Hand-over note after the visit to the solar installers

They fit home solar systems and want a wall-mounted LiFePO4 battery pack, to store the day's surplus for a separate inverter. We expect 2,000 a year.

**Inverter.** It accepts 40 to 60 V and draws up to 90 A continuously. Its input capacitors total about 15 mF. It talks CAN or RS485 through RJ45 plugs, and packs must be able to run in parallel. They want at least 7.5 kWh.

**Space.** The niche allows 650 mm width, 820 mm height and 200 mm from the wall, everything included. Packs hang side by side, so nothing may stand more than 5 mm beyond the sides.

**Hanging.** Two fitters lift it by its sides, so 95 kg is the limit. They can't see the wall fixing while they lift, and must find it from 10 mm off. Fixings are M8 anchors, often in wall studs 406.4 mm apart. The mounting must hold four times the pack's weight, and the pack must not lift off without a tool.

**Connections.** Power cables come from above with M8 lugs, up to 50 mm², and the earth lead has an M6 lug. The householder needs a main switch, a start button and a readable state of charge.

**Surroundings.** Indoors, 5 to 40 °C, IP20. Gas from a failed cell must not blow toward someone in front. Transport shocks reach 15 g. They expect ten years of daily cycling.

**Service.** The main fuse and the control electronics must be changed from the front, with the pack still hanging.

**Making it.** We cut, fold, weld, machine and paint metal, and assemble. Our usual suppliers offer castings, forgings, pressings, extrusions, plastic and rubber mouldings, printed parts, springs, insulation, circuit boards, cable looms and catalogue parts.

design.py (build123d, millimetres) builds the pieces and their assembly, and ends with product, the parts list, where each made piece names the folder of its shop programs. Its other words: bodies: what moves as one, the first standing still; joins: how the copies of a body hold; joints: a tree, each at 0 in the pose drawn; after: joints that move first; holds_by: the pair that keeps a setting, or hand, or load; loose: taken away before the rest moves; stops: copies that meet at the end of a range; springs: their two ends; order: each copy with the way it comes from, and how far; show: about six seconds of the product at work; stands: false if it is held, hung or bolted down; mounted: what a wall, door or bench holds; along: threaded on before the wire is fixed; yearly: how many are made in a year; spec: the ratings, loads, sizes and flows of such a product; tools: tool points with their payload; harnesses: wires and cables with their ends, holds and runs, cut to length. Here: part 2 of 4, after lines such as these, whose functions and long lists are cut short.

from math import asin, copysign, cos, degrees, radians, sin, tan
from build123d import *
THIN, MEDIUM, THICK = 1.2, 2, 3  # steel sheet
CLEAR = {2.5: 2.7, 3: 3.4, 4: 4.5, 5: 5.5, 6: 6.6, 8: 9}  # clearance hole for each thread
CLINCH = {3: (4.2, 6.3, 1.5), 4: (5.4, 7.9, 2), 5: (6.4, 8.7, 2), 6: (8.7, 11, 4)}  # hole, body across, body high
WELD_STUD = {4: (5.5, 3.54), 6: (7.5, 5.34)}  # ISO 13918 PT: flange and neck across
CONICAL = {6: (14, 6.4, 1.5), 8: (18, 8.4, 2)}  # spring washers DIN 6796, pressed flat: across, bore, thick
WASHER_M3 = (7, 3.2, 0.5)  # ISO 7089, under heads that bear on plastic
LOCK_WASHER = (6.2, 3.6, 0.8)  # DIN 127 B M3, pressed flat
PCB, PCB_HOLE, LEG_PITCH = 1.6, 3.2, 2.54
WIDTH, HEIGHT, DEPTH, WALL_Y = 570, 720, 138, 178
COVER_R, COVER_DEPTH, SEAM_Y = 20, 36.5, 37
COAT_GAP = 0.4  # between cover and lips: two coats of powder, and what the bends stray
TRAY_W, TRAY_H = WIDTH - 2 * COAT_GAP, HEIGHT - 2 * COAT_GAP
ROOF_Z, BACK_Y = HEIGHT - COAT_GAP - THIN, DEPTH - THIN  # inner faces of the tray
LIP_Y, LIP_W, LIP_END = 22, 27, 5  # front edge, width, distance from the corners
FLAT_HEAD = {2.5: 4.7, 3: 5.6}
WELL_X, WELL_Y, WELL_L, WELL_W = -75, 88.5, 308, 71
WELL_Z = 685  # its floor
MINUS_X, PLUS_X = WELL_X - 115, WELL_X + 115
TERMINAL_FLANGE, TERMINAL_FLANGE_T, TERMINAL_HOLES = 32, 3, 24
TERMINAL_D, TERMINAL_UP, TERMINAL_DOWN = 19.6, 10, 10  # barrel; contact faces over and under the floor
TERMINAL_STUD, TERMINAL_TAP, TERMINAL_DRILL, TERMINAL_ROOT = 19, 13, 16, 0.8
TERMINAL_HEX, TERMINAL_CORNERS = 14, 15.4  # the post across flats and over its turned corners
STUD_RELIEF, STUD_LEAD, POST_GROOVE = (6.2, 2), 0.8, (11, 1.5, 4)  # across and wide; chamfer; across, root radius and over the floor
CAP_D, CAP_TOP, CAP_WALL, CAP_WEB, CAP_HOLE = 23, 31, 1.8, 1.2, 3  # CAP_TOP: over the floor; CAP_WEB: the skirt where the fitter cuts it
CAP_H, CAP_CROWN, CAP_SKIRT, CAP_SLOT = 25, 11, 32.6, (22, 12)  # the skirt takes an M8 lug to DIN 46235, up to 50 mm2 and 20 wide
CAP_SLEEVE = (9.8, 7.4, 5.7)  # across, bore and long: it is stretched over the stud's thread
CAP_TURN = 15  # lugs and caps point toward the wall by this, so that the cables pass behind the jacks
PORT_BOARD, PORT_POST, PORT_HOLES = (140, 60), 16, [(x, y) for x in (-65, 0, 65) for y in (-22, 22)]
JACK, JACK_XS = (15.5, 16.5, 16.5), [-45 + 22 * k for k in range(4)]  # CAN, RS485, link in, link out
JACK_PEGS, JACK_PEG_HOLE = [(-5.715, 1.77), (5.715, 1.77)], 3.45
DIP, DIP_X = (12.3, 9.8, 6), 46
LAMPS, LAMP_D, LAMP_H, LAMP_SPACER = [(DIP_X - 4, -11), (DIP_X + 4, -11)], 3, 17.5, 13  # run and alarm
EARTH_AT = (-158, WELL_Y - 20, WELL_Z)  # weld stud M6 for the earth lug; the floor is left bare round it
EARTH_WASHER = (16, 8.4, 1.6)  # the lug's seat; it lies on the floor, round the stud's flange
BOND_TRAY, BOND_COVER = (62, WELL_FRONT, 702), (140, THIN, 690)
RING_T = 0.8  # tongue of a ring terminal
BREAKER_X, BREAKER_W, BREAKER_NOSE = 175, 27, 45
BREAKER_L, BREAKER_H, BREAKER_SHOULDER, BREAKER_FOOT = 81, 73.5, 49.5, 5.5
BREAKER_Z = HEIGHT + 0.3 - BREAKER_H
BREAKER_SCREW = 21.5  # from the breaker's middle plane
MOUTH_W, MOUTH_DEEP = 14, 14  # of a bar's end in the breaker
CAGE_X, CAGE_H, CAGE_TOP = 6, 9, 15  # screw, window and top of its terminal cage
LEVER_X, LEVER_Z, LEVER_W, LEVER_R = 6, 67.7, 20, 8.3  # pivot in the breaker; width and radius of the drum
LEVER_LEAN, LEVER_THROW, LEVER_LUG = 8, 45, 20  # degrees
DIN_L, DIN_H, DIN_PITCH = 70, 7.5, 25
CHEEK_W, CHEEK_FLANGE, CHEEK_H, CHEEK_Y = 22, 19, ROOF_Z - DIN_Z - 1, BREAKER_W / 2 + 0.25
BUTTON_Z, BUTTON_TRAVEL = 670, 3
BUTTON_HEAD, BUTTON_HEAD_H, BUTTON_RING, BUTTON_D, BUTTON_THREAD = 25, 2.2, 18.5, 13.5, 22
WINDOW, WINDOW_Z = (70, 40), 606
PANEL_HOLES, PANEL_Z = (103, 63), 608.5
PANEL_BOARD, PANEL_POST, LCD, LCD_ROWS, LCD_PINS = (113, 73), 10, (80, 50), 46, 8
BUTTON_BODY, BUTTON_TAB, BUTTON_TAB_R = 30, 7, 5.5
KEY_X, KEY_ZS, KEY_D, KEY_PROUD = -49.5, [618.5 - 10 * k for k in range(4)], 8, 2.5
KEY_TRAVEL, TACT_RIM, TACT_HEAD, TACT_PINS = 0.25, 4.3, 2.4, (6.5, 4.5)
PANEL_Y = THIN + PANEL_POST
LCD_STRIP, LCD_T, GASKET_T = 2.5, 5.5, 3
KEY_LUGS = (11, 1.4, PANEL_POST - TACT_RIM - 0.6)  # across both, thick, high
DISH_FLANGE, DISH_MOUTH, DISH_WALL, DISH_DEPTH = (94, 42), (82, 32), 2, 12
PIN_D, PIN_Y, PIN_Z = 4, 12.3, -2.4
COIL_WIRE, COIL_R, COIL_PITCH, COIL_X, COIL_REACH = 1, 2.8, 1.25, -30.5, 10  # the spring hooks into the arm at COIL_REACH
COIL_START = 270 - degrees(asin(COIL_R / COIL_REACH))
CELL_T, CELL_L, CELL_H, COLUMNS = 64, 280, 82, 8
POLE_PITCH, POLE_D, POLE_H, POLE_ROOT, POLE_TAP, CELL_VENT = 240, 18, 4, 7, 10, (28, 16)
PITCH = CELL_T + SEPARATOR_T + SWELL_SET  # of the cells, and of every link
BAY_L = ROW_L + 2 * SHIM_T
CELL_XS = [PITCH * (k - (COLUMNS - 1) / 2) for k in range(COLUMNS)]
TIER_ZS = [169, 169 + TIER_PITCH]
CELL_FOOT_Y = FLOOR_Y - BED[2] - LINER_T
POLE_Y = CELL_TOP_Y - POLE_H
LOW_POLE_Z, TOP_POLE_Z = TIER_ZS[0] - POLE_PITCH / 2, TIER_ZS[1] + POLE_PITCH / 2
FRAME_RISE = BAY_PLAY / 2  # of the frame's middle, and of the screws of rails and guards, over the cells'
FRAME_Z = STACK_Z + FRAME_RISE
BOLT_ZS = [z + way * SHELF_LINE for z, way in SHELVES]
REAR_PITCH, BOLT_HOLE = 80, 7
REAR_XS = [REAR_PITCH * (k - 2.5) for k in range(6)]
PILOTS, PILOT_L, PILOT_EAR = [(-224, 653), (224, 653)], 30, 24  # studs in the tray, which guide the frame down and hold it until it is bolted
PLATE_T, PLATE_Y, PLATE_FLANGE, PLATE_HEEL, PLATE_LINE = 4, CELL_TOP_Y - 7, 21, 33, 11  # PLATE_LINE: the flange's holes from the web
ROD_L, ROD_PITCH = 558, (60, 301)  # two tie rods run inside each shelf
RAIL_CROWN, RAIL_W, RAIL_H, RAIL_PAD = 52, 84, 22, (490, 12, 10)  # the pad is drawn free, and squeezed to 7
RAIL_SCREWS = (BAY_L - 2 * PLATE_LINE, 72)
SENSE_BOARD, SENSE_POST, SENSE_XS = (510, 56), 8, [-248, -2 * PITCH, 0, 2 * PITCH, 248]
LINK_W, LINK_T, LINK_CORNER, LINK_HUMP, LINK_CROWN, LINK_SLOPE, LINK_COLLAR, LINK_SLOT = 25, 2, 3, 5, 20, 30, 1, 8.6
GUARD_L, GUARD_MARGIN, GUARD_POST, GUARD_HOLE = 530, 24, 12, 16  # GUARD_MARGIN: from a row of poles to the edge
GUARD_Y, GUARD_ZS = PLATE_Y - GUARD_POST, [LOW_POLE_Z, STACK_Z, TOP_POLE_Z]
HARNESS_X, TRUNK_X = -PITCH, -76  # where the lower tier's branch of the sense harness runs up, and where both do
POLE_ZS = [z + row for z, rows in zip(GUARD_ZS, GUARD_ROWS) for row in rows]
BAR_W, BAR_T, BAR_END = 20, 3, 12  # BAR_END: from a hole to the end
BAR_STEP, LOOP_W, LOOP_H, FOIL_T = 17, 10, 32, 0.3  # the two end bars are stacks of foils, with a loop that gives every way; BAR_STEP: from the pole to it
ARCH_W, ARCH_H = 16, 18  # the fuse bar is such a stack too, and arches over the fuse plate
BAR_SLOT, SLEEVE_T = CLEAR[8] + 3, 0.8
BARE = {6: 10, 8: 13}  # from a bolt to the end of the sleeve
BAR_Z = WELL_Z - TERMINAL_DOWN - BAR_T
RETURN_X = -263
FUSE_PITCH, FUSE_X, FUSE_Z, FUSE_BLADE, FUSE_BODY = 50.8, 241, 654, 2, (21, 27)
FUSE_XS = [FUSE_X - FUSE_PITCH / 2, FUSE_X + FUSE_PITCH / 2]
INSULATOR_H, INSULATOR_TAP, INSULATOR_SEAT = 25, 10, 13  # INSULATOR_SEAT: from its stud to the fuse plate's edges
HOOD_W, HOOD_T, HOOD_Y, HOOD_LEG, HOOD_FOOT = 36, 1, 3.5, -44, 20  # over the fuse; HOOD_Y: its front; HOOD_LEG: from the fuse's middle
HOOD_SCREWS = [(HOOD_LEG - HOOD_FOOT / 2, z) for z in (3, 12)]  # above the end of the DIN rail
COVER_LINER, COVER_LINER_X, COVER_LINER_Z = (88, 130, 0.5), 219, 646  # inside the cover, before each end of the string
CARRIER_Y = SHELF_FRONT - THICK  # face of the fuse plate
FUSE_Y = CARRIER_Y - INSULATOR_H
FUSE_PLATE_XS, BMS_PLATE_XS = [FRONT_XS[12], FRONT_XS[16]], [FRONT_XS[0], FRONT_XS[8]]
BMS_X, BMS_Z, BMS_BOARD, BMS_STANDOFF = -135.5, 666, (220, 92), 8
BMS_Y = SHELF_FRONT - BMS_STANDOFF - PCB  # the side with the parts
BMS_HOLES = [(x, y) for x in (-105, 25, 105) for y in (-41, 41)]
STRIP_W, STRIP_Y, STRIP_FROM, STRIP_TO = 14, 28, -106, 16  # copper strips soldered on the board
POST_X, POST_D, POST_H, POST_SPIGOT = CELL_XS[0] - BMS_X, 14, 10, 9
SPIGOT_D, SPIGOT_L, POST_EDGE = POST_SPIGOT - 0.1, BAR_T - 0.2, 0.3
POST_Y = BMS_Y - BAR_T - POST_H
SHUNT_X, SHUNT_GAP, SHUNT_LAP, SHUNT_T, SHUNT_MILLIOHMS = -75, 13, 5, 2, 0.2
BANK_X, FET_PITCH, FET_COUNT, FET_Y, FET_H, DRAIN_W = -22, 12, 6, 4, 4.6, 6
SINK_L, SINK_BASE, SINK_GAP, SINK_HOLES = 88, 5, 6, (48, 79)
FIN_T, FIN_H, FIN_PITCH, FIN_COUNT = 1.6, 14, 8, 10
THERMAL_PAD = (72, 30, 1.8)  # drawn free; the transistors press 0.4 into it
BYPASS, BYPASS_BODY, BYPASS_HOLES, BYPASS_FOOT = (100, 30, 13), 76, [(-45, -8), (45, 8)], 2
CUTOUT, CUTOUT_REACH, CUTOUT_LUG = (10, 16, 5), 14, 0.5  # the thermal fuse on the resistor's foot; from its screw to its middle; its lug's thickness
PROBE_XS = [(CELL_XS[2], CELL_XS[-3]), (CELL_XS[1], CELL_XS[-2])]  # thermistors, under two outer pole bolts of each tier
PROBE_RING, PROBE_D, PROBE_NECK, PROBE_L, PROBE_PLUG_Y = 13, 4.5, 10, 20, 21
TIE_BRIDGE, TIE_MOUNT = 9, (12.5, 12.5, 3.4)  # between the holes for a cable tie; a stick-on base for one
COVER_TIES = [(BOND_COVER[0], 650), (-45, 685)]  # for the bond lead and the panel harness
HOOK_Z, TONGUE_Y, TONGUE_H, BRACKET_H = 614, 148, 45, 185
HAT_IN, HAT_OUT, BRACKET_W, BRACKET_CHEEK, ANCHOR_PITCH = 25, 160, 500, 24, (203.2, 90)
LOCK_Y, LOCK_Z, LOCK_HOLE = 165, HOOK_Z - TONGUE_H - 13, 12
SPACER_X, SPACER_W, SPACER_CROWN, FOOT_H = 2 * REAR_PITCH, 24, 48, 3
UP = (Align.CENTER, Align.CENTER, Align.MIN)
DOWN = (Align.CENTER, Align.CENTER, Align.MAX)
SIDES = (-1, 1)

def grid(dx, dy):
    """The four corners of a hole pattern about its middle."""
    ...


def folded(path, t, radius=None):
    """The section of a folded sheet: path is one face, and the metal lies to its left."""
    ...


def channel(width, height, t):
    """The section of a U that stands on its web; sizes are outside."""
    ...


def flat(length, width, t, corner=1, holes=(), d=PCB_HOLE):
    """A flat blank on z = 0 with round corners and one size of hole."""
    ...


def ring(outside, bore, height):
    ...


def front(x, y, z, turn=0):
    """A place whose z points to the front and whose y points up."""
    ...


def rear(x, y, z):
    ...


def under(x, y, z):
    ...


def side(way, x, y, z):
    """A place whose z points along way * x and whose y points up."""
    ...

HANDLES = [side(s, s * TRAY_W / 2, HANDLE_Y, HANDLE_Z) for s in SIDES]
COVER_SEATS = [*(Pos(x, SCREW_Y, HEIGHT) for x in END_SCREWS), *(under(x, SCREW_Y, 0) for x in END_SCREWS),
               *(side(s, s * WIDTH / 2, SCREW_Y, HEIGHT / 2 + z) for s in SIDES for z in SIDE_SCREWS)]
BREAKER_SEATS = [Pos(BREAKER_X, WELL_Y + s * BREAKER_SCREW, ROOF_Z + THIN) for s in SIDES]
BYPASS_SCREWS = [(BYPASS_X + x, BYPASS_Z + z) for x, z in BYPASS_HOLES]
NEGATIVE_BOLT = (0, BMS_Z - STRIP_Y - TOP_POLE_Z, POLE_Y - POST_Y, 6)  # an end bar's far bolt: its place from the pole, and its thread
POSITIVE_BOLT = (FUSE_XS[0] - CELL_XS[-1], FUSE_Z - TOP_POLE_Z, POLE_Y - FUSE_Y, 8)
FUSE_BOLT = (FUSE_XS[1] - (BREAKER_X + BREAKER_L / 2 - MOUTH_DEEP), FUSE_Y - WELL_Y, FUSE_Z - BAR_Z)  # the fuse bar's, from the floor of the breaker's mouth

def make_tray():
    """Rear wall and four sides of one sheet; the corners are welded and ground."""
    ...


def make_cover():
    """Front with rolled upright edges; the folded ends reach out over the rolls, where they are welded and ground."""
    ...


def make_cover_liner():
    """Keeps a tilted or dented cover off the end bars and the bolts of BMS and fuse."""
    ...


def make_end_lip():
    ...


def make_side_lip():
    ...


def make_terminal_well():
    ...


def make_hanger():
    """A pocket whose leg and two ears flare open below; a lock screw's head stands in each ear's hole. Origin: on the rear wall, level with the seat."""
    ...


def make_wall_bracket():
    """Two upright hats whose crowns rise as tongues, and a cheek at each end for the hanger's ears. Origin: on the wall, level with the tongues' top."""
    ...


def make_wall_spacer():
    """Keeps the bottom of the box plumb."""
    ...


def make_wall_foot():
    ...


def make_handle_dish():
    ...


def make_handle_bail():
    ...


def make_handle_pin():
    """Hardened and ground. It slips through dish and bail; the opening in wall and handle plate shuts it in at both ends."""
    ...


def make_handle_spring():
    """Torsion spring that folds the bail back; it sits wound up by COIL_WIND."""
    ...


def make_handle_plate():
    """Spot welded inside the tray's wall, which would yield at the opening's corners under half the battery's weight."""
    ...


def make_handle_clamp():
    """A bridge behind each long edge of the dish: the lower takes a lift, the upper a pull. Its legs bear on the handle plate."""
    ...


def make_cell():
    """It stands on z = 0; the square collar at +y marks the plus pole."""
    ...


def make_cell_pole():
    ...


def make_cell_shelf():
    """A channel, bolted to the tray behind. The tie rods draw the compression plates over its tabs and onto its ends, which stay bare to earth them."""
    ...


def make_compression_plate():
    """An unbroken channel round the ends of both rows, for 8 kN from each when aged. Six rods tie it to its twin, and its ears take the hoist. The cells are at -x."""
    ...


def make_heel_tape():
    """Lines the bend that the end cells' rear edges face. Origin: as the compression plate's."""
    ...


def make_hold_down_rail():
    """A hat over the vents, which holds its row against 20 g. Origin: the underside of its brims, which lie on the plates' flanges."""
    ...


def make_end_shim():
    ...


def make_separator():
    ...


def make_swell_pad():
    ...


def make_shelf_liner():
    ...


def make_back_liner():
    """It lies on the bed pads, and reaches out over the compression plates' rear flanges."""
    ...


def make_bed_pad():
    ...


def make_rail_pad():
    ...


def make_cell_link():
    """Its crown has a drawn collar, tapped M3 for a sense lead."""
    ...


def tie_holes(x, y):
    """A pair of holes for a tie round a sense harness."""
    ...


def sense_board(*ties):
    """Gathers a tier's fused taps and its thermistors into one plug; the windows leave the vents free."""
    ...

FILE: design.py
def make_upper_sense_board():
    """The lower tier's harness is tied to it on its way up."""
    return sense_board(*tie_holes(HARNESS_X, 0))


def make_cell_thermistor():
    """A bead potted in the barrel of a ring lug; its leads leave at +y."""
    with BuildPart() as probe:
        with BuildSketch():
            Circle(PROBE_RING / 2)
            Rectangle(PROBE_D, PROBE_L, align=UP[1:])
        extrude(amount=RING_T)
        Hole(CLEAR[6] / 2)
        with Locations(front(0, PROBE_L, (PROBE_D + RING_T) / 2)):
            Cylinder(PROBE_D / 2, PROBE_L - PROBE_NECK, align=UP)
    return probe.part


def make_tie_mount():
    """The tie passes under its bridge, along x."""
    with BuildPart() as mount:
        add(flat(*TIE_MOUNT[:2], 1.2))
        with BuildSketch():
            RectangleRounded(5, 7, 1)
        extrude(amount=TIE_MOUNT[2])
        with Locations((0, 0, 1.2)):
            Box(TIE_MOUNT[0], 3.2, 1.3, align=UP, mode=Mode.SUBTRACT)
    return mount.part


# ---------------------------------------------------------------- main bars and fuse
def foil_stack(path, plan, grow=0):
    """Foils cut to a plan and laid along a path in y and z; they are welded together at both ends only. Grown all round, the outside of their sleeve."""
    with BuildPart() as stack:
        for plane, outline, mode in ((Plane.YZ, folded(path, BAR_T), Mode.ADD), (Plane.XY, plan, Mode.INTERSECT)):
            with BuildSketch(plane):
                add(outline)
                if grow:
                    offset(amount=grow)
            extrude(amount=DEPTH, both=True, mode=mode)
    return stack.part


def sleeve(run, *ends):
    """Shrink tube as it sits on a stack of foils; each end is a plane that faces along it."""
    with BuildPart() as tube:
        add(foil_stack(*run, SLEEVE_T))
        for end in ends:
            split(bisect_by=end)
        add(foil_stack(*run), mode=Mode.SUBTRACT)
    return tube.part


def pole_run(x, y, z):
    """Path and plan of a looped bar from an end pole of the string, at the origin, to a bolt at x, y, z."""
    half, tail, end, back = BAR_W / 2, -BAR_END, y + BAR_END, BAR_STEP + LOOP_W
    middle = [(0, tail), (0, BAR_STEP + BAR_T), (x, y - BAR_END), (x, end)] if x else [(0, tail), (0, end)]
    with BuildSketch() as plan:
        Polygon(*[(u + half, v) for u, v in middle], *[(u - half, v) for u, v in reversed(middle)], align=None)
        fillet(plan.vertices(), 3)
    return [(tail, 0), (BAR_STEP, 0), (BAR_STEP, LOOP_H), (back, LOOP_H), (back, z), (end, z)], plan.sketch


def pole_bar(x, y, z, thread):
    with BuildPart() as bar:
        add(foil_stack(*pole_run(x, y, z)))
        Hole(CLEAR[6] / 2)
        with Locations((x, y)):
            Hole(CLEAR[thread] / 2)
    return bar.part


def pole_sleeve(x, y, z, thread):
    return sleeve(pole_run(x, y, z), Plane.ZX.offset(BARE[6]), Plane.XZ.offset(BARE[thread] - y))


def make_negative_bar():
    return pole_bar(*NEGATIVE_BOLT)


def make_positive_bar():
    return pole_bar(*POSITIVE_BOLT)


def make_negative_sleeve():
    return pole_sleeve(*NEGATIVE_BOLT)


def make_positive_sleeve():
    return pole_sleeve(*POSITIVE_BOLT)


def breaker_tongue(length):
    """The plan of a bar that runs along +x from the floor of the breaker's mouth."""
    half = [(0, MOUTH_W / 2), (MOUTH_DEEP + 2, MOUTH_W / 2), (MOUTH_DEEP + 5, BAR_W / 2), (length, BAR_W / 2)]
    with BuildSketch() as plan:
        Polygon(*[(x, -y) for x, y in half], *reversed(half), align=None)
    return plan.sketch


def make_breaker_bar():
    """From the breaker to the plus terminal; the slot takes up what well and breaker stray."""
    reach = BREAKER_X - BREAKER_L / 2 + MOUTH_DEEP - PLUS_X
    with BuildPart() as bar:
        extrude(breaker_tongue(reach + BAR_END), BAR_T)
        fillet(bar.edges().filter_by(Axis.Z).group_by(Axis.X)[-1], 3)
        with BuildSketch(Pos(reach, 0)):
            SlotOverall(BAR_SLOT, CLEAR[8])
        extrude(amount=BAR_T, mode=Mode.SUBTRACT)
    return bar.part


def arch_run():
    """Path and plan of the bar from the breaker, over the fuse plate and down to the fuse."""
    x, y, z = FUSE_BOLT
    near, far = (CARRIER_Y + THICK / 2 - WELL_Y + s * ARCH_W / 2 for s in SIDES)
    with BuildSketch() as plan:
        add(breaker_tongue(x + BAR_W / 2))
        with Locations((x, 0)):
            Rectangle(BAR_W, BAR_END - y, align=DOWN[1:])
        fillet([plan.vertices().sort_by_distance((x + s * BAR_W / 2, s * BAR_W / 2))[0] for s in SIDES], 3)
    return [(y, z - BAR_END), (y, 0), (near, 0), (near, ARCH_H), (far, ARCH_H), (far, 0), (BAR_W, 0)], plan.sketch


def make_fuse_bar():
    """Arch and slot take up what roof and cell frame stray, so that nothing pries at the breaker's clamp."""
    with BuildPart() as bar:
        add(foil_stack(*arch_run()))
        fillet(bar.edges().filter_by(Axis.Y).group_by(Axis.Z)[0], 3)
        with BuildSketch(front(*FUSE_BOLT)):
            SlotOverall(BAR_SLOT, CLEAR[8], rotation=90)
        extrude(amount=BAR_T, mode=Mode.SUBTRACT)
    return bar.part


def make_arch_sleeve():
    return sleeve(arch_run(), Plane.YZ.offset(MOUTH_DEEP + 6), Plane.XY.offset(FUSE_BOLT[2] + BARE[8]))


def make_return_bar():
    """From the minus terminal, at the origin, round the end of the BMS plate to the upper post."""
    x, y, post, z = RETURN_X - MINUS_X, POST_Y - WELL_Y, CELL_XS[0] - MINUS_X, BMS_Z + STRIP_Y - BAR_Z
    with BuildPart() as bar:
        extrude(Plane.YZ.offset(x) * folded([(y - BAR_T, z), (y - BAR_T, 0), (0, 0)], BAR_T), BAR_W / 2, both=True)
        for place, reach in ((Pos(0, 0, 0), -x), (front(post, y, z), post - x)):
            with BuildSketch(place):
                with Locations((BAR_END, 0)):
                    RectangleRounded(reach + BAR_END + BAR_W / 2, BAR_W, 3, align=(Align.MAX, Align.CENTER))
            extrude(amount=BAR_T)
        fillet([bar.edges().filter_by(Axis.Z).sort_by_distance((x + BAR_W / 2, -BAR_W / 2, 0))[0],
                bar.edges().filter_by(Axis.Y).sort_by_distance((x + BAR_W / 2, y, z - BAR_W / 2))[0]], 3)
        Hole(CLEAR[8] / 2)
        with Locations(front(post, y, z)):
            Hole(CLEAR[6] / 2)
    return bar.part


def make_fuse_plate():
    """Origin: behind the middle of the fuse. The lower step clears the compression plate, the upper one the fuse bar."""
    left, right, step = FUSE_PLATE_XS[0] - FUSE_X - 10, FUSE_PITCH / 2 + INSULATOR_SEAT, BAY_L / 2 - FUSE_X - 3
    screws, foot = BOLT_ZS[2] - FUSE_Z, HOOD_LEG - HOOD_FOOT - 1
    with BuildPart() as plate:
        with BuildSketch() as plan:
            Polygon((left, screws - 9), (step, screws - 9), (step, -INSULATOR_SEAT), (right, -INSULATOR_SEAT), (right, INSULATOR_SEAT),
                    (HOOD_LEG, INSULATOR_SEAT), (HOOD_LEG, HOOD_W / 2), (foot, HOOD_W / 2), (foot, screws + 9), (left, screws + 9), align=None)
            fillet(plan.vertices(), 2)
            with GridLocations(FUSE_PITCH, 0, 2, 1):
                Circle(4, mode=Mode.SUBTRACT)  # press studs M8
            with Locations(*[(x - FUSE_X, screws) for x in FUSE_PLATE_XS]):
                Circle(CLEAR[5] / 2, mode=Mode.SUBTRACT)
            with Locations(*HOOD_SCREWS):
                Circle(CLINCH[3][0] / 2, mode=Mode.SUBTRACT)
        extrude(amount=THICK)
    return plate.part


def make_insulator():
    with BuildPart() as post:
        Cylinder(10, INSULATOR_H, align=UP)
        with BuildSketch(Plane.XY.offset(INSULATOR_H / 2)):
            RegularPolygon(12.5, 8, rotation=22.5)
        extrude(amount=5, both=True)
        with Locations((0, 0, 0), (0, 0, INSULATOR_H)):
            Hole(4, INSULATOR_TAP)  # M8
    return post.part


def make_fuse():
    """Sand-filled ceramic fuse with two blades, M8 at 50.8."""
    with BuildPart() as fuse:
        add(flat(FUSE_PITCH + 18, 16, FUSE_BLADE, 2, [(s * FUSE_PITCH / 2, 0) for s in SIDES], 8.7))
        with Locations(side(1, 0, 0, FUSE_BLADE / 2)):
            Cylinder(FUSE_BODY[0] / 2, FUSE_BODY[1])
    return fuse.part


def make_fuse_hood():
    """Keeps tools and a dented cover off the fuse's bolts, which stay live with the breaker open. Origin: on the fuse plate, behind the middle of the fuse."""
    leg, face, end = HOOD_LEG + HOOD_T, HOOD_Y + HOOD_T - CARRIER_Y, WIDTH / 2 - HOOD_Y - HOOD_T - FUSE_X
    roll = COVER_R - HOOD_Y - HOOD_T  # it follows the cover's
    with BuildPart() as hood:
        with BuildSketch():
            add(folded([(0, face), (leg, face), (leg, 0), (HOOD_LEG - HOOD_FOOT, 0)], HOOD_T, 2 * HOOD_T))
            add(folded([(end, face + roll + HOOD_T), (end, face), (0, face)], HOOD_T, roll))
        extrude(amount=HOOD_W / 2, both=True)
        with Locations(*[rear(x, 0, z) for x, z in HOOD_SCREWS]):
            Hole(CLEAR[3] / 2, HOOD_T)
    return hood.part


# ---------------------------------------------------------------- terminals and ports
def make_terminal_post():
    """Hexagon bar of hard copper alloy: stud M8 for the cable's lug above, 8 N m; tapped M8 below. Origin: on the well's floor."""
    with BuildPart() as post:
        add(post_shank())
        with Locations((0, 0, TERMINAL_UP)):
            Cylinder(STUD_RELIEF[0] / 2, STUD_RELIEF[1], align=UP)
        with Locations((0, 0, TERMINAL_UP + STUD_RELIEF[1])):
            Cylinder(4, TERMINAL_STUD - STUD_RELIEF[1], align=UP)
        chamfer(post.edges().sort_by(Axis.Z)[-1], STUD_LEAD)
        with Locations((0, 0, -TERMINAL_DOWN)):
            Hole(4, TERMINAL_TAP)
            Hole(3.4, TERMINAL_DRILL)
    return post.part


def post_shank():
    """What the plastic is moulded over: the flats take the torque, the groove the pull; its flanks slope, so as not to notch the plastic."""
    across, root, height = POST_GROOVE
    with BuildPart() as shank:
        with BuildSketch(Plane.XY.offset(-TERMINAL_DOWN)):
            RegularPolygon(TERMINAL_HEX / 2, 6, major_radius=False)
            Circle(TERMINAL_CORNERS / 2, mode=Mode.INTERSECT)
        extrude(amount=TERMINAL_DOWN + TERMINAL_UP)
        with BuildSketch(Plane.XZ):
            with Locations(Location((across / 2 + root, height), -45)):
                Rectangle(2 * root, 2 * root, align=Align.MIN)
            offset(amount=root)
        revolve(axis=Axis.Z, mode=Mode.SUBTRACT)
    return shank.part


def make_terminal_body():
    """Flanged bushing."""
    with BuildPart() as body:
        add(flat(TERMINAL_FLANGE, TERMINAL_FLANGE, TERMINAL_FLANGE_T, 4, grid(TERMINAL_HOLES, TERMINAL_HOLES), CLEAR[3]))
        for reach in (TERMINAL_UP - 1, 1 - TERMINAL_DOWN):
            with BuildSketch():
                Circle(TERMINAL_D / 2)
            extrude(amount=reach, taper=0.5)
        fillet([edge for edge in body.edges().filter_by(GeomType.CIRCLE) if abs(2 * edge.radius - TERMINAL_D) < 0.01], TERMINAL_ROOT)
        add(post_shank(), mode=Mode.SUBTRACT)
    return body.part


def cap_outside(inset=0):
    """Crown, shoulder and skirt, or the room that lies inset within them."""
    crown, skirt, knee, draft = CAP_D / 2 - inset, CAP_SKIRT / 2 - inset, -CAP_CROWN - inset * tan(radians(22.5)), 0.2
    with BuildPart() as cap:
        with BuildSketch(Plane.XZ) as section:
            Polygon((0, -inset), (0, -CAP_H), (skirt, -CAP_H), (skirt - draft, knee - skirt + crown + 2 * draft), (crown + draft, knee), (crown, -inset), align=None)
            fillet([corner for corner in section.vertices() if corner.X > 0 and corner.Y > -CAP_H], 1)
        revolve(axis=Axis.Z)
    return cap.part


def cap_window():
    """Thins the skirt from inside, where the fitter cuts a way out for his lug."""
    with BuildPart() as window:
        with BuildSketch(Plane.YZ):
            with Locations((0, -CAP_H)):
                Trapezoid(*CAP_SLOT, 88, align=UP[1:])
        extrude(amount=CAP_SKIRT)
        add(cap_outside(CAP_WEB), mode=Mode.INTERSECT)
    return window.part


def make_terminal_cap():
    """A soft cap over lug and nut, whose sleeve grips the stud; its hole is for a test probe. It comes closed all round. Origin: its top."""
    across, bore, length = CAP_SLEEVE
    with BuildPart() as cap:
        add(cap_outside())
        add(cap_outside(CAP_WALL), mode=Mode.SUBTRACT)
        with BuildSketch(Plane.XZ):
            with Locations(Location(((across + bore) / 4, -CAP_WALL), 180)):
                Trapezoid((across - bore) / 2 + 0.1, length, 89, align=UP[1:])
        revolve(axis=Axis.Z)
        chamfer(cap.edges(Select.LAST).group_by(Axis.Z)[0].sort_by(SortBy.RADIUS)[0], 0.4)
        Hole(CAP_HOLE / 2)
        add(cap_window(), mode=Mode.SUBTRACT)
    return cap.part


def make_port_board():
    with BuildPart() as board:
        add(flat(*PORT_BOARD, PCB, 2, PORT_HOLES))
        with Locations(*[(x, 0) for x in JACK_XS]), Locations(*JACK_PEGS):
            Hole(JACK_PEG_HOLE / 2)
        with Locations(*LAMPS), GridLocations(LEG_PITCH, 0, 2, 1):
            Hole(0.45)
    return board.part


def make_data_jack():
    """Upright RJ45 socket to IEC 60603-7."""
    with BuildPart() as jack:
        Box(*JACK, align=UP)
        with Locations(*JACK_PEGS):
            Cylinder(1.6, 3, align=DOWN)
        with BuildSketch(Plane.XY.offset(JACK[2])):
            with Locations((0, -5)):
                for width, height in ((11.9, 6.9), (6.3, 8.5), (4.1, 10.5)):  # the plug and its latch
                    Rectangle(width, height, align=UP[1:])
        extrude(amount=-13, mode=Mode.SUBTRACT)
    return jack.part


def make_address_switch():
    with BuildPart() as switch:
        Box(*DIP, align=UP)
        with Locations((0, 1, DIP[2])), GridLocations(LEG_PITCH, 0, 4, 1):
            Box(1.5, 2.2, 2, mode=Mode.SUBTRACT)
        with Locations((0, -1, DIP[2])), GridLocations(LEG_PITCH, 0, 4, 1):
            Box(1.3, 1.6, 2)
    return switch.part


def make_status_lamp():
    """An LED on a spacer, which looks through the well's floor. Origin: on the board."""
    with BuildPart() as lamp:
        Cylinder(LAMP_D / 2, LAMP_H, align=UP)
        fillet(lamp.edges().sort_by(Axis.Z)[-1], 1.4)
        Cylinder(2, LAMP_SPACER, align=UP)
        with GridLocations(LEG_PITCH, 0, 2, 1):
            Box(0.5, 0.5, 3, align=DOWN)
    return lamp.part


# ---------------------------------------------------------------- breaker
def sector(radius, start, end):
    """A wedge about the origin, between two angles from straight down."""
    with BuildSketch() as wedge:
        Polygon((0, 0), *[(2 * radius * sin(radians(a)), -2 * radius * cos(radians(a))) for a in (start, end)], align=None)
        Circle(radius, mode=Mode.INTERSECT)
    return wedge.sketch


def clamp_block():
    """The outside of a breaker's cage. Origin: under the bar's tip."""
    with BuildPart() as block:
        with Locations((CAGE_X, 0, -2)):
            Box(2 * CAGE_X, MOUTH_W + 4, CAGE_TOP + 2, align=UP)
    return block.part


def make_breaker_case():
    """One pole, 27 wide, on a DIN foot for a rail along y. Origin: the middle of its back."""
    mouths = [Rot(0, 0, turn) * Pos(BREAKER_L / 2 - MOUTH_DEEP, 0, BAR_Z - BREAKER_Z) for turn in (0, 180)]
    pivot = front(LEVER_X, 0, LEVER_Z, -LEVER_LEAN)
    with BuildPart() as case:
        Box(BREAKER_L, BREAKER_W, BREAKER_SHOULDER, align=UP)
        Box(BREAKER_NOSE, BREAKER_W, BREAKER_H, align=UP)
        Box(32, BREAKER_W, BREAKER_FOOT, align=UP, mode=Mode.SUBTRACT)
        with Locations((0, 0, BREAKER_FOOT)):
            Box(35.2, BREAKER_W, 1.2, align=DOWN, mode=Mode.SUBTRACT)
        with Locations(*mouths):
            add(clamp_block(), mode=Mode.SUBTRACT)
            with Locations((CAGE_X, 0, 0)):
                Cylinder(4.5, BREAKER_H, align=UP, mode=Mode.SUBTRACT)
            with Locations((MOUTH_DEEP, 0, -1)):
                Box(MOUTH_DEEP, MOUTH_W + 1, 11, align=UP, mode=Mode.SUBTRACT)
        with BuildSketch(pivot):
            Circle(LEVER_R + 0.2)
            add(sector(LEVER_R + 4.2, -LEVER_LUG / 2, LEVER_LUG / 2 + LEVER_THROW))
        extrude(amount=LEVER_W / 2 + 0.2, both=True, mode=Mode.SUBTRACT)
        with Locations(pivot):
            Cylinder(1.6, LEVER_W + 4.4, mode=Mode.SUBTRACT)
    return case.part


def make_breaker_clamp():
    with BuildPart() as clamp:
        add(clamp_block())
        Box(2 * MOUTH_DEEP, MOUTH_W + 0.6, CAGE_H, align=UP, mode=Mode.SUBTRACT)
        with Locations((CAGE_X, 0, CAGE_TOP)):
            Hole(4, CAGE_TOP - CAGE_H)  # M8
    return clamp.part


def make_breaker_screw():
    """Its tip, on z = 0, presses the bar onto the cage's floor. It is set on the bench, from above, with a torque driver: 3.5 N m."""
    with BuildPart() as screw:
        Cylinder(4, CAGE_TOP, align=UP)
        with BuildSketch(Plane.XY.offset(CAGE_TOP)):
            RegularPolygon(2, 6, major_radius=False)
        extrude(amount=-4, mode=Mode.SUBTRACT)
    return screw.part


def make_breaker_lever():
    """Origin: its pivot, with z along it."""
    with BuildPart() as lever:
        with BuildSketch():
            Circle(LEVER_R)
            Rectangle(3, 12, align=UP[1:])
            with Locations((0, 12.4)):
                RectangleRounded(6.5, 4.2, 1.5)
            add(sector(LEVER_R + 4, -LEVER_LUG / 2, LEVER_LUG / 2))  # works the toggle
        extrude(amount=LEVER_W / 2, both=True)
        Cylinder(1.5, LEVER_W + 4)
    return lever.part


def make_din_rail():
    """DIN rail 35 x 7.5 to EN 60715, along y, its back on z = 0."""
    with BuildPart() as rail:
        half = [(13.5, 0), (13.5, DIN_H - 1), (17.5, DIN_H - 1)]
        extrude(Plane.XZ * folded([(-x, z) for x, z in reversed(half)] + half, 1, 0.5), DIN_L / 2, both=True)
        with BuildSketch():
            with GridLocations(0, DIN_PITCH, 1, 3):
                SlotOverall(15, 5.3, rotation=90)
        extrude(amount=1, mode=Mode.SUBTRACT)
    return rail.part


def make_breaker_cheek():
    """Hangs the rail under the roof and is the breaker's end stop. Origin: the middle of its web."""
    with BuildPart() as cheek:
        extrude(Plane.YZ * channel(CHEEK_H, CHEEK_FLANGE, THIN), CHEEK_W / 2, both=True)
        fillet(cheek.edges().filter_by(Axis.Y).group_by(Axis.Z)[-1], 2)
        with Locations(rear(0, CHEEK_H / 2, BREAKER_SCREW - CHEEK_Y)):
            Hole(CLINCH[3][0] / 2, THIN)
        with Locations(front(0, -CHEEK_H / 2, DIN_PITCH - CHEEK_Y)):
            Hole(CLINCH[4][0] / 2, THIN)
    return cheek.part


# ---------------------------------------------------------------- battery management system
def make_bms_plate():
    """Origin: behind the middle of the board."""
    left, right = BMS_PLATE_XS[0] - BMS_X - 9, BMS_PLATE_XS[1] - BMS_X + 9
    half, top, screws = BMS_BOARD[0] / 2 + 2, BMS_BOARD[1] / 2 + 2, BOLT_ZS[2] - BMS_Z
    ears = screws + 10
    with BuildPart() as plate:
        with BuildSketch() as plan:
            Polygon((left, -top), (right, -top), (right, ears), (half, ears), (half, top), (-half, top), (-half, ears), (left, ears), align=None)
            fillet(plan.vertices(), 3)
            with Locations(*BMS_HOLES):
                Circle(CLINCH[3][0] / 2, mode=Mode.SUBTRACT)
            with Locations(*[(x - BMS_X, screws) for x in BMS_PLATE_XS]):
                Circle(CLEAR[5] / 2, mode=Mode.SUBTRACT)
        extrude(amount=MEDIUM)
    return plate.part


def make_bms_board():
    return flat(*BMS_BOARD, PCB, 2, BMS_HOLES + [(BANK_X + x, y) for x, y in grid(*SINK_HOLES)])


def strip(start, end, post=False):
    """A copper strip that carries the main current along the board; x counts from the board's middle."""
    with BuildPart() as part:
        with BuildSketch():
            with Locations(((start + end) / 2, 0)):
                RectangleRounded(end - start, STRIP_W, 1.5)
        extrude(amount=BAR_T)
        if post:
            with Locations((POST_X, 0)):
                Hole(POST_SPIGOT / 2)
    return part.part


def make_input_strip():
    return strip(STRIP_FROM, SHUNT_X - SHUNT_GAP / 2, post=True)


def make_source_strip():
    return strip(SHUNT_X + SHUNT_GAP / 2, STRIP_TO)


def make_output_strip():
    return strip(STRIP_FROM, STRIP_TO, post=True)


def make_drain_strip():
    return flat(FET_COUNT * FET_PITCH, DRAIN_W, BAR_T, 1.5)


def make_shunt():
    return flat(SHUNT_GAP + 2 * SHUNT_LAP, STRIP_W, SHUNT_T)


def make_bms_post():
    with BuildPart() as post:
        Cylinder(POST_D / 2, POST_H, align=UP)
        chamfer(post.edges().sort_by(Axis.Z)[-1], POST_EDGE)
        Cylinder(SPIGOT_D / 2, SPIGOT_L, align=DOWN)
        Hole(3)  # M6
    return post.part


def make_transistor():
    """TO-263. Origin: the end of the drain tab; gate and source are at +y."""
    with BuildPart() as fet:
        Box(10, 8, 1.3, align=(Align.CENTER, Align.MIN, Align.MIN))
        with Locations((0, 1.2, 0)):
            Box(10, 9, FET_H, align=(Align.CENTER, Align.MIN, Align.MIN))
        lead = folded([(10, 2.4), (12, 2.4), (12.5, 0), (15.2, 0)], 0.5, 0.3)
        for s in SIDES:
            extrude(Plane.YZ.offset(s * LEG_PITCH) * lead, 0.5, both=True)
    return fet.part


def make_thermal_pad():
    return flat(*THERMAL_PAD)


def make_heat_sink():
    """Sawn from a finned profile; the fins stand upright in the box."""
    with BuildPart() as sink:
        with BuildSketch(Plane.XZ) as section:
            Rectangle((FIN_COUNT - 1) * FIN_PITCH + FIN_T, SINK_BASE, align=UP[1:])
            with GridLocations(FIN_PITCH, 0, FIN_COUNT, 1):
                Rectangle(FIN_T, SINK_BASE + FIN_H, align=UP[1:])
            fillet(section.vertices(), 0.5)
        extrude(amount=SINK_L / 2, both=True)
        with Locations(*grid(*SINK_HOLES)):
            Hole(1.5)  # M3
    return sink.part


def make_sink_spacer():
    return ring(6, PCB_HOLE, SINK_GAP)


def make_bypass_resistor():
    """Wire wound, in a flat aluminium case; its leads leave at -x."""
    with BuildPart() as resistor:
        with BuildSketch(Plane.YZ) as section:
            Rectangle(*BYPASS[1:], align=UP[1:])
            fillet(section.vertices().group_by(Axis.Y)[-1], 2)
        extrude(amount=BYPASS_BODY / 2, both=True)
        add(flat(*BYPASS[:2], BYPASS_FOOT, 2, BYPASS_HOLES, CLEAR[4]))
    return resistor.part


def make_thermal_fuse():
    """A fusible link in a ceramic case, on a lug. Origin: its screw; its leads leave at -x."""
    with BuildPart() as fuse:
        with BuildSketch():
            Circle(CUTOUT[0] / 2)
            Rectangle(CUTOUT[0], CUTOUT_REACH, align=UP[1:])
        extrude(amount=CUTOUT_LUG)
        Hole(CLEAR[4] / 2)
        with Locations((0, CUTOUT_REACH)):
            add(flat(*CUTOUT))
    return fuse.part


# ---------------------------------------------------------------- front panel
def make_display_board():
    with BuildPart() as board:
        add(flat(*PANEL_BOARD, PCB, 2, grid(*PANEL_HOLES), CLEAR[2.5]))
        with Locations(*[(KEY_X, z - PANEL_Z) for z in KEY_ZS]), Locations(*grid(*TACT_PINS)):
            Hole(0.55)
        with Locations((0, WINDOW_Z - PANEL_Z)), GridLocations(LEG_PITCH, LCD_ROWS, LCD_PINS, 2):
            Hole(0.5)
    return board.part


def make_display():
    """Graphic LCD with its light guide, on two pin strips; its lens fills the window. Origin: on the board."""
    with BuildPart() as lcd:
        with GridLocations(0, LCD_ROWS, 1, 2):
            Box(LEG_PITCH * LCD_PINS, LCD_STRIP, LCD_STRIP, align=UP)
        with GridLocations(LEG_PITCH, LCD_ROWS, LCD_PINS, 2):
            Box(0.6, 0.6, 3, align=DOWN)
        with Locations((0, 0, LCD_STRIP)):
            Box(*LCD, LCD_T, align=UP)
            add(flat(WINDOW[0] - 1, WINDOW[1] - 1, PANEL_Y - LCD_STRIP, 0.5))
    return lcd.part


def make_display_gasket():
    """Foam, squeezed by a third between display and cover."""
    with BuildPart() as gasket:
        with BuildSketch():
            RectangleRounded(*LCD, 1)
            RectangleRounded(WINDOW[0] + 1, WINDOW[1] + 1, 1, mode=Mode.SUBTRACT)
        extrude(amount=GASKET_T)
    return gasket.part


def make_key_switch():
    with BuildPart() as body:
        Box(6, 6, 3.5, align=UP)
        with Locations((0, 0, 3.5)):
            Hole(1.85, 0.8 + KEY_TRAVEL)
        with Locations((0, 0, 1.3)):
            with GridLocations(0, TACT_PINS[1], 1, 2):
                Box(TACT_PINS[0], 0.7, 0.3, align=DOWN)
            with Locations(*grid(*TACT_PINS)):
                Box(0.3, 0.7, 4.8, align=DOWN)
    return body.part


def make_key_plunger():
    with BuildPart() as plunger:
        with Locations((0, 0, TACT_RIM)):
            Cylinder(1.75, 1.6, align=DOWN)
            Box(TACT_HEAD, TACT_HEAD, 3, align=UP)
    return plunger.part

def make_key_cap():
    """Pressed on the square head of its switch; two lugs behind the cover keep it there."""
    height = PANEL_Y - TACT_RIM + KEY_PROUD
    with BuildPart() as cap:
        Cone(KEY_D / 2 + 0.1, KEY_D / 2, height, align=UP)
        fillet(cap.edges().sort_by(Axis.Z)[-1], 1)
        with BuildSketch():
            RectangleRounded(*KEY_LUGS[:2], 0.4)
        extrude(amount=KEY_LUGS[2], taper=1)
        fillet([edge for edge in cap.edges(Select.NEW) if edge.center().Z > 0.1], 0.3)
        with BuildSketch():
            Rectangle(TACT_HEAD, TACT_HEAD)
        extrude(amount=height - 2.2, taper=0.5, mode=Mode.SUBTRACT)
        fillet(cap.edges(Select.LAST).group_by(Axis.Z)[-1], 0.6)
    return cap.part


def make_button_body():
    """22 mm device. Origin: on the cover's face."""
    with BuildPart() as body:
        Cylinder(BUTTON_HEAD / 2, BUTTON_HEAD_H, align=UP)
        chamfer(body.edges().sort_by(Axis.Z)[-1], 0.8)
        Cylinder(BUTTON_THREAD / 2, 16, align=DOWN)
        Cylinder(BUTTON_THREAD / 2 - 1, BUTTON_BODY, align=DOWN)
        with Locations((0, 0, -BUTTON_BODY)), PolarLocations(BUTTON_TAB_R, 4):
            Box(0.5, 2.8, BUTTON_TAB, align=DOWN)  # tabs of contact and lamp
        with Locations((0, 0, BUTTON_HEAD_H)):
            Hole(BUTTON_RING / 2, 1)
            Hole(BUTTON_D / 2 + 0.1, 5 + BUTTON_TRAVEL)
    return body.part


def make_button_light():
    return ring(BUTTON_RING, BUTTON_D + 0.2, 1)


def make_button_plunger():
    with BuildPart() as plunger:
        with Locations((0, 0, BUTTON_HEAD_H - 5)):
            Cylinder(BUTTON_D / 2, 5.2, align=UP)
        fillet(plunger.edges().sort_by(Axis.Z)[-1], 0.25)
    return plunger.part


def make_button_nut():
    return hex_nut(BUTTON_THREAD, 25, 3)


# ---------------------------------------------------------------- fasteners
def shank(d, length):
    with BuildPart() as part:
        Cylinder(d / 2, length, align=DOWN)
        chamfer(part.edges().sort_by(Axis.Z)[0], 0.1 * d)
    return part.part


def cross_recess(d):
    """Below z = 0."""
    with BuildPart() as recess:
        with PolarLocations(0, 2, angular_range=180):
            Box(d, 0.2 * d, 0.5 * d, align=DOWN)
        Cone(0.2 * d, 0.5 * d, 0.5 * d, align=DOWN, mode=Mode.INTERSECT)
    return recess.part


def flat_screw(d, length):
    """DIN 965. Origin: the head's top."""
    with BuildPart() as screw:
        add(shank(d, length))
        Cone(d / 2, FLAT_HEAD[d] / 2, (FLAT_HEAD[d] - d) / 2, align=DOWN)
        add(cross_recess(d), mode=Mode.SUBTRACT)
    return screw.part


def pan_screw(d, length):
    """ISO 7045."""
    head, height = {2.5: (5, 2.1), 3: (5.6, 2.4), 4: (8, 3.1), 5: (9.5, 3.7)}[d]
    with BuildPart() as screw:
        Cylinder(head / 2, height, align=UP)
        fillet(screw.edges().sort_by(Axis.Z)[-1], height / 2)
        add(shank(d, length))
        with Locations((0, 0, height)):
            add(cross_recess(d), mode=Mode.SUBTRACT)
    return screw.part


def make_lock_screw():
    """ISO 4762 M6 x 8."""
    with BuildPart() as screw:
        Cylinder(5, 6, align=UP)
        chamfer(screw.edges().sort_by(Axis.Z)[-1], 0.5)
        add(shank(6, 8))
        with BuildSketch(Plane.XY.offset(6)):
            RegularPolygon(2.5, 6, major_radius=False)
        extrude(amount=-3.3, mode=Mode.SUBTRACT)
    return screw.part


def make_sense_washer():
    across, _, thick = LOCK_WASHER
    with BuildPart() as washer:
        add(ring(*LOCK_WASHER))
        with Locations(Location((across / 2, 0, thick / 2), (30, 0, 0))):  # the slanting split
            Box(across / 2, 0.25, 4 * thick, mode=Mode.SUBTRACT)
    return washer.part


def hexagon(flats, height):
    """With its corners turned off at both ends."""
    with BuildPart() as part:
        Cylinder(0.58 * flats, height, align=UP)
        chamfer(part.edges().filter_by(GeomType.CIRCLE), min(0.07 * flats, height / 4))
        with BuildSketch():
            RegularPolygon(flats / 2, 6, major_radius=False)
        extrude(amount=height, mode=Mode.INTERSECT)
    return part.part


def hex_nut(d, flats, height):
    with BuildPart() as nut:
        add(hexagon(flats, height))
        Hole(d / 2)
    return nut.part


def flanged(flats, height, flange, edge):
    with BuildPart() as head:
        add(hexagon(flats, height))
        Cylinder(flange / 2, edge, align=UP)
        with Locations((0, 0, edge)):
            Cone(flange / 2, flats / 2 - 0.1, 0.22 * (flange - flats), align=UP)
    return head.part


def make_frame_bolt():
    """DIN 6921 M6 x 12."""
    with BuildPart() as bolt:
        add(flanged(10, 6.6, 14.2, 1.1))
        add(shank(6, 12))
    return bolt.part


def flange_nut(d):
    with BuildPart() as nut:
        add(flanged(*{4: (7, 4.6, 10, 0.8), 6: (10, 6, 14.2, 1.1)}[d]))
        Hole(d / 2)
    return nut.part


def hex_bolt(d, length):
    """ISO 4017."""
    with BuildPart() as bolt:
        add(hexagon(*{6: (10, 4), 8: (13, 5.3)}[d]))
        add(shank(d, length))
    return bolt.part


def clinch_nut(d):
    hole, body, height = CLINCH[d]
    with BuildPart() as nut:
        Cylinder(body / 2, height, align=UP)
        Cylinder(hole / 2, 0.9, align=DOWN)
        Hole(d / 2)
    return nut.part


def make_panel_standoff():
    with BuildPart() as post:
        add(hexagon(5, PANEL_POST))
        with Locations(Pos(0, 0, PANEL_POST), under(0, 0, 0)):
            CounterSinkHole(1.25, 1.6, counter_sink_angle=90)
    return post.part


def make_guard_standoff():
    """M3, male below and female above."""
    with BuildPart() as post:
        add(hexagon(5.5, GUARD_POST), rotation=(0, 0, 30))
        with Locations((0, 0, GUARD_POST)):
            Hole(1.5, 6)
        Cylinder(1.175, 0.75, align=DOWN)  # undercut
        with Locations((0, 0, -0.75)):
            add(shank(3, 5.25))
    return post.part


def standoff(length):
    return ring(CLINCH[3][0], 3, length)


def stud(d, length):
    with BuildPart() as part:
        Cylinder(d / 2, length, align=UP)
        chamfer(part.edges().sort_by(Axis.Z)[-1], 0.5)
    return part.part


def make_tie_rod():
    """DIN 976 M6. Origin: its middle."""
    with BuildPart() as rod:
        Cylinder(3, ROD_L)
        chamfer(rod.edges().filter_by(GeomType.CIRCLE), 0.5)
    return rod.part


def weld_stud(d, length):
    """ISO 13918 PT."""
    flange, neck = WELD_STUD[d]
    with BuildPart() as part:
        Cylinder(flange / 2, 1, align=UP)
        chamfer(part.edges().sort_by(Axis.Z)[-1], 0.25)
        Cylinder(neck / 2, 2, align=UP)  # where the thread runs out
        with Locations((0, 0, 2)):
            add(stud(d, length - 2))
    return part.part


# ---------------------------------------------------------------- assembly
TERMINALS = [Pos(MINUS_X, WELL_Y, WELL_Z), Location((PLUS_X, WELL_Y, WELL_Z), (0, 0, 180))]
BREAKER = Pos(BREAKER_X, WELL_Y, BREAKER_Z)
MOUTHS = [Location((BREAKER_X + s * (BREAKER_L / 2 - MOUTH_DEEP), WELL_Y, BAR_Z), (0, 0, 90 - 90 * s)) for s in SIDES]
COILS = [at * Plane((COIL_X, PIN_Y, PIN_Z), (0, cos(radians(COIL_START)), sin(radians(COIL_START))), (1, 0, 0)).location for at in HANDLES]
PROBES = [front(x, POLE_Y - LINK_T, z, 180 * tier) for tier, z in enumerate((LOW_POLE_Z, TOP_POLE_Z)) for x in PROBE_XS[tier]]
CAPS = [at * Location((0, 0, CAP_TOP), -s * CAP_TURN) for at, s in zip(TERMINALS, SIDES)]
TIE_MOUNTS = [rear(x, THIN, z) for x, z in COVER_TIES]
RESISTOR_FEET = [front(x, BACK_Y - BYPASS_FOOT, z) for x, z in BYPASS_SCREWS]

if __name__ == "__main__":
    # The string runs down the first column, up the second, and so on: minus comes out top left, plus top right.
    cells = [front(x, CELL_FOOT_Y, z, 180 * (1 - k % 2)) for k, x in enumerate(CELL_XS) for z in (TIER_ZS if k % 2 else TIER_ZS[::-1])]
    minus_poles, plus_poles = ([at * Pos(0, s * POLE_PITCH / 2, CELL_H + POLE_H) for at in cells] for s in SIDES)
    links = [front(*((a.position + b.position) / 2), 90 * (1 - k % 2)) for k, (a, b) in enumerate(zip(plus_poles, minus_poles[1:]))]
    link_feet = [at * Pos(s * PITCH / 2, 0, LINK_T) for at in links for s in SIDES]
    string_ends = [front(x, POLE_Y, TOP_POLE_Z) for x in (CELL_XS[0], CELL_XS[-1])]
    pole_seats = [*(at * Pos(0, 0, RING_T * any(at.position == probe.position for probe in PROBES)) for at in link_feet),
                  *(at * Pos(0, 0, BAR_T + RING_T) for at in string_ends)]
    tap_seats = [at * Pos(0, 0, LINK_HUMP + LINK_T + RING_T) for at in links]
    plates = [Location((s * BAY_L / 2, 0, FRAME_Z), (0, 90 - 90 * s, 0)) for s in SIDES]
    rails = [front(0, PLATE_Y, z) for z in TIER_ZS]
    crowns = [at * Pos(0, 0, RAIL_H - MEDIUM) for at in rails]
    guards = [front(0, GUARD_Y, z) for z in GUARD_ZS]
    guard_feet = [front(s * RAIL_SCREWS[0] / 2, PLATE_Y, z + FRAME_RISE) for z in POLE_ZS for s in SIDES]
    flange_holes = [at * Pos(x, y, 0) for at in TERMINALS for x, y in grid(TERMINAL_HOLES, TERMINAL_HOLES)]
    ports, bms, panel, button = Pos(WELL_X, WELL_Y, WELL_Z - PORT_POST), front(BMS_X, BMS_Y, BMS_Z), front(0, PANEL_Y, PANEL_Z), front(0, 0, BUTTON_Z)
    bank = bms * Pos(BANK_X, 0, 0)
    posts = [bms * Pos(POST_X, s * STRIP_Y, BAR_T) for s in SIDES]
    keys = [front(KEY_X, PANEL_Y, z) for z in KEY_ZS]
    bonds = [front(*BOND_TRAY), rear(*BOND_COVER)]
    earth, pilots = Pos(EARTH_AT), [front(x, BACK_Y, z) for x, z in PILOTS]
    bolted = [*(under(x, WELL_Y, BAR_Z) for x in (MINUS_X, PLUS_X)), *(front(x, FUSE_Y - BAR_T - FUSE_BLADE, FUSE_Z) for x in FUSE_XS)]
    studded = [at * Pos(0, 0, TERMINAL_UP) for at in TERMINALS]
    hood_seats = [front(FUSE_X + x, CARRIER_Y - HOOD_T, FUSE_Z + z) for x, z in HOOD_SCREWS]
    clamps = [at * Location((0, 0, -DISH_DEPTH), turn) for at in HANDLES for turn in (0, 180)]
    lip_y = LIP_Y + LIP_W / 2

    end_lip, side_lip, wall_spacer, wall_foot = make_end_lip(), make_side_lip(), make_wall_spacer(), make_wall_foot()
    dish, bail, pin, spring, clamp = make_handle_dish(), make_handle_bail(), make_handle_pin(), make_handle_spring(), make_handle_clamp()
    cell, pole, shelf, plate, rail = make_cell(), make_cell_pole(), make_cell_shelf(), make_compression_plate(), make_hold_down_rail()
    separator, swell_pad, shelf_liner, back_liner = make_separator(), make_swell_pad(), make_shelf_liner(), make_back_liner()
    bed_pad, rail_pad, link, thermistor, tie_mount = make_bed_pad(), make_rail_pad(), make_cell_link(), make_cell_thermistor(), make_tie_mount()
    end_shim, heel_tape, tie_rod, cover_liner = make_end_shim(), make_heel_tape(), make_tie_rod(), make_cover_liner()
    terminal_post, terminal_body, terminal_cap, jack = make_terminal_post(), make_terminal_body(), make_terminal_cap(), make_data_jack()
    cheek, breaker_clamp, breaker_screw, insulator = make_breaker_cheek(), make_breaker_clamp(), make_breaker_screw(), make_insulator()
    bms_post, transistor, sink_spacer = make_bms_post(), make_transistor(), make_sink_spacer()
    key_switch, key_plunger, key_cap = make_key_switch(), make_key_plunger(), make_key_cap()
    nut = {d: clinch_nut(d) for d in CLINCH}
    post = {length: standoff(length) for length in (SENSE_POST, BMS_STANDOFF, PORT_POST)}
    pan = {size: pan_screw(*size) for size in ((2.5, 6), (3, 5), (3, 6), (3, 8), (3, 12), (4, 6), (4, 10), (5, 6), (5, 8))}
    flat_m3, clamp_screw, flat_m2_5, panel_post = flat_screw(3, 6), flat_screw(3, 5), flat_screw(2.5, 6), make_panel_standoff()
    bolt = {size: hex_bolt(*size) for size in ((6, 12), (6, 16), (8, 16))}
    conical = {d: ring(*size) for d, size in CONICAL.items()}
    on_conical = {d: Pos(0, 0, thick) for d, (_, _, thick) in CONICAL.items()}
    frame_bolt, guard_post, nut_m8 = make_frame_bolt(), make_guard_standoff(), hex_nut(8, 13, 6.8)
    handle_plate, washer_m3, lamp = make_handle_plate(), ring(*WASHER_M3), make_status_lamp()
    lock_screw, sense_washer = make_lock_screw(), make_sense_washer()
    bond_stud, pilot_stud, bond_washer, nut_m4, nut_m6 = weld_stud(4, 10), weld_stud(6, PILOT_L), ring(9, 4.3, 0.8), flange_nut(4), flange_nut(6)

    assembly = Compound(children=[
        Pos(0, 0, 0) * make_tray(),  # Tray-1
        *[Pos(0, lip_y, z) * end_lip for z in (ROOF_Z - THIN, COAT_GAP + THIN)],  # End lip
        *[Location((x, lip_y, HEIGHT / 2), (0, -90, 0)) * side_lip for x in (2 * THIN - TRAY_W / 2, TRAY_W / 2 - THIN)],  # Side lip
        *[at * under(0, 0, -2 * THIN - COAT_GAP) * nut[3] for at in COVER_SEATS],  # Lip nut
        Pos(WELL_X, WELL_Y, WELL_Z - THIN) * make_terminal_well(),  # Terminal well-1
        Pos(0, 0, 0) * make_cover(),  # Cover-1
        *[rear(s * COVER_LINER_X, THIN, COVER_LINER_Z) * cover_liner for s in SIDES],  # Cover liner
        *[at * flat_m3 for at in COVER_SEATS + BREAKER_SEATS],  # Case screw
        earth * weld_stud(6, 16),  # Earth stud-1
        earth * ring(*EARTH_WASHER),  # Earth washer-1
        earth * Pos(0, 0, EARTH_WASHER[2]) * nut_m6,  # Earth nut-1
        *[at * bond_stud for at in bonds],  # Bond stud
        *[at * Pos(0, 0, 1) * bond_washer for at in bonds],  # Bond washer
        *[at * Pos(0, 0, 1.8 + RING_T) * nut_m4 for at in bonds],  # Bond nut
        *[at * pilot_stud for at in pilots],  # Pilot stud
        *[at * Pos(0, 0, THIN) * nut_m6 for at in pilots],  # Pilot nut

        Pos(0, DEPTH, HOOK_Z) * make_hanger(),  # Hanger-1
        Pos(0, WALL_Y, HOOK_Z) * make_wall_bracket(),  # Wall bracket-1
        *[side(-s, s * (BRACKET_W / 2 - MEDIUM), LOCK_Y, LOCK_Z) * nut[6] for s in SIDES],  # Bracket nut
        *[side(s, s * BRACKET_W / 2, LOCK_Y, LOCK_Z) * lock_screw for s in SIDES],  # Lock screw
        *[rear(s * SPACER_X, DEPTH, BOLT_ZS[0]) * wall_spacer for s in SIDES],  # Wall spacer
        *[front(s * SPACER_X, WALL_Y - FOOT_H, BOLT_ZS[0]) * wall_foot for s in SIDES],  # Wall foot
        *[rear(x, DEPTH + MEDIUM * (abs(x) > REAR_PITCH), BOLT_ZS[0]) * frame_bolt for x in REAR_XS],  # Rear bolt
        *[rear(x, DEPTH, BOLT_ZS[1]) * frame_bolt for x in REAR_XS],  # Rear bolt
        *[rear(x, DEPTH + MEDIUM, BOLT_ZS[2]) * frame_bolt for x in REAR_XS],  # Rear bolt
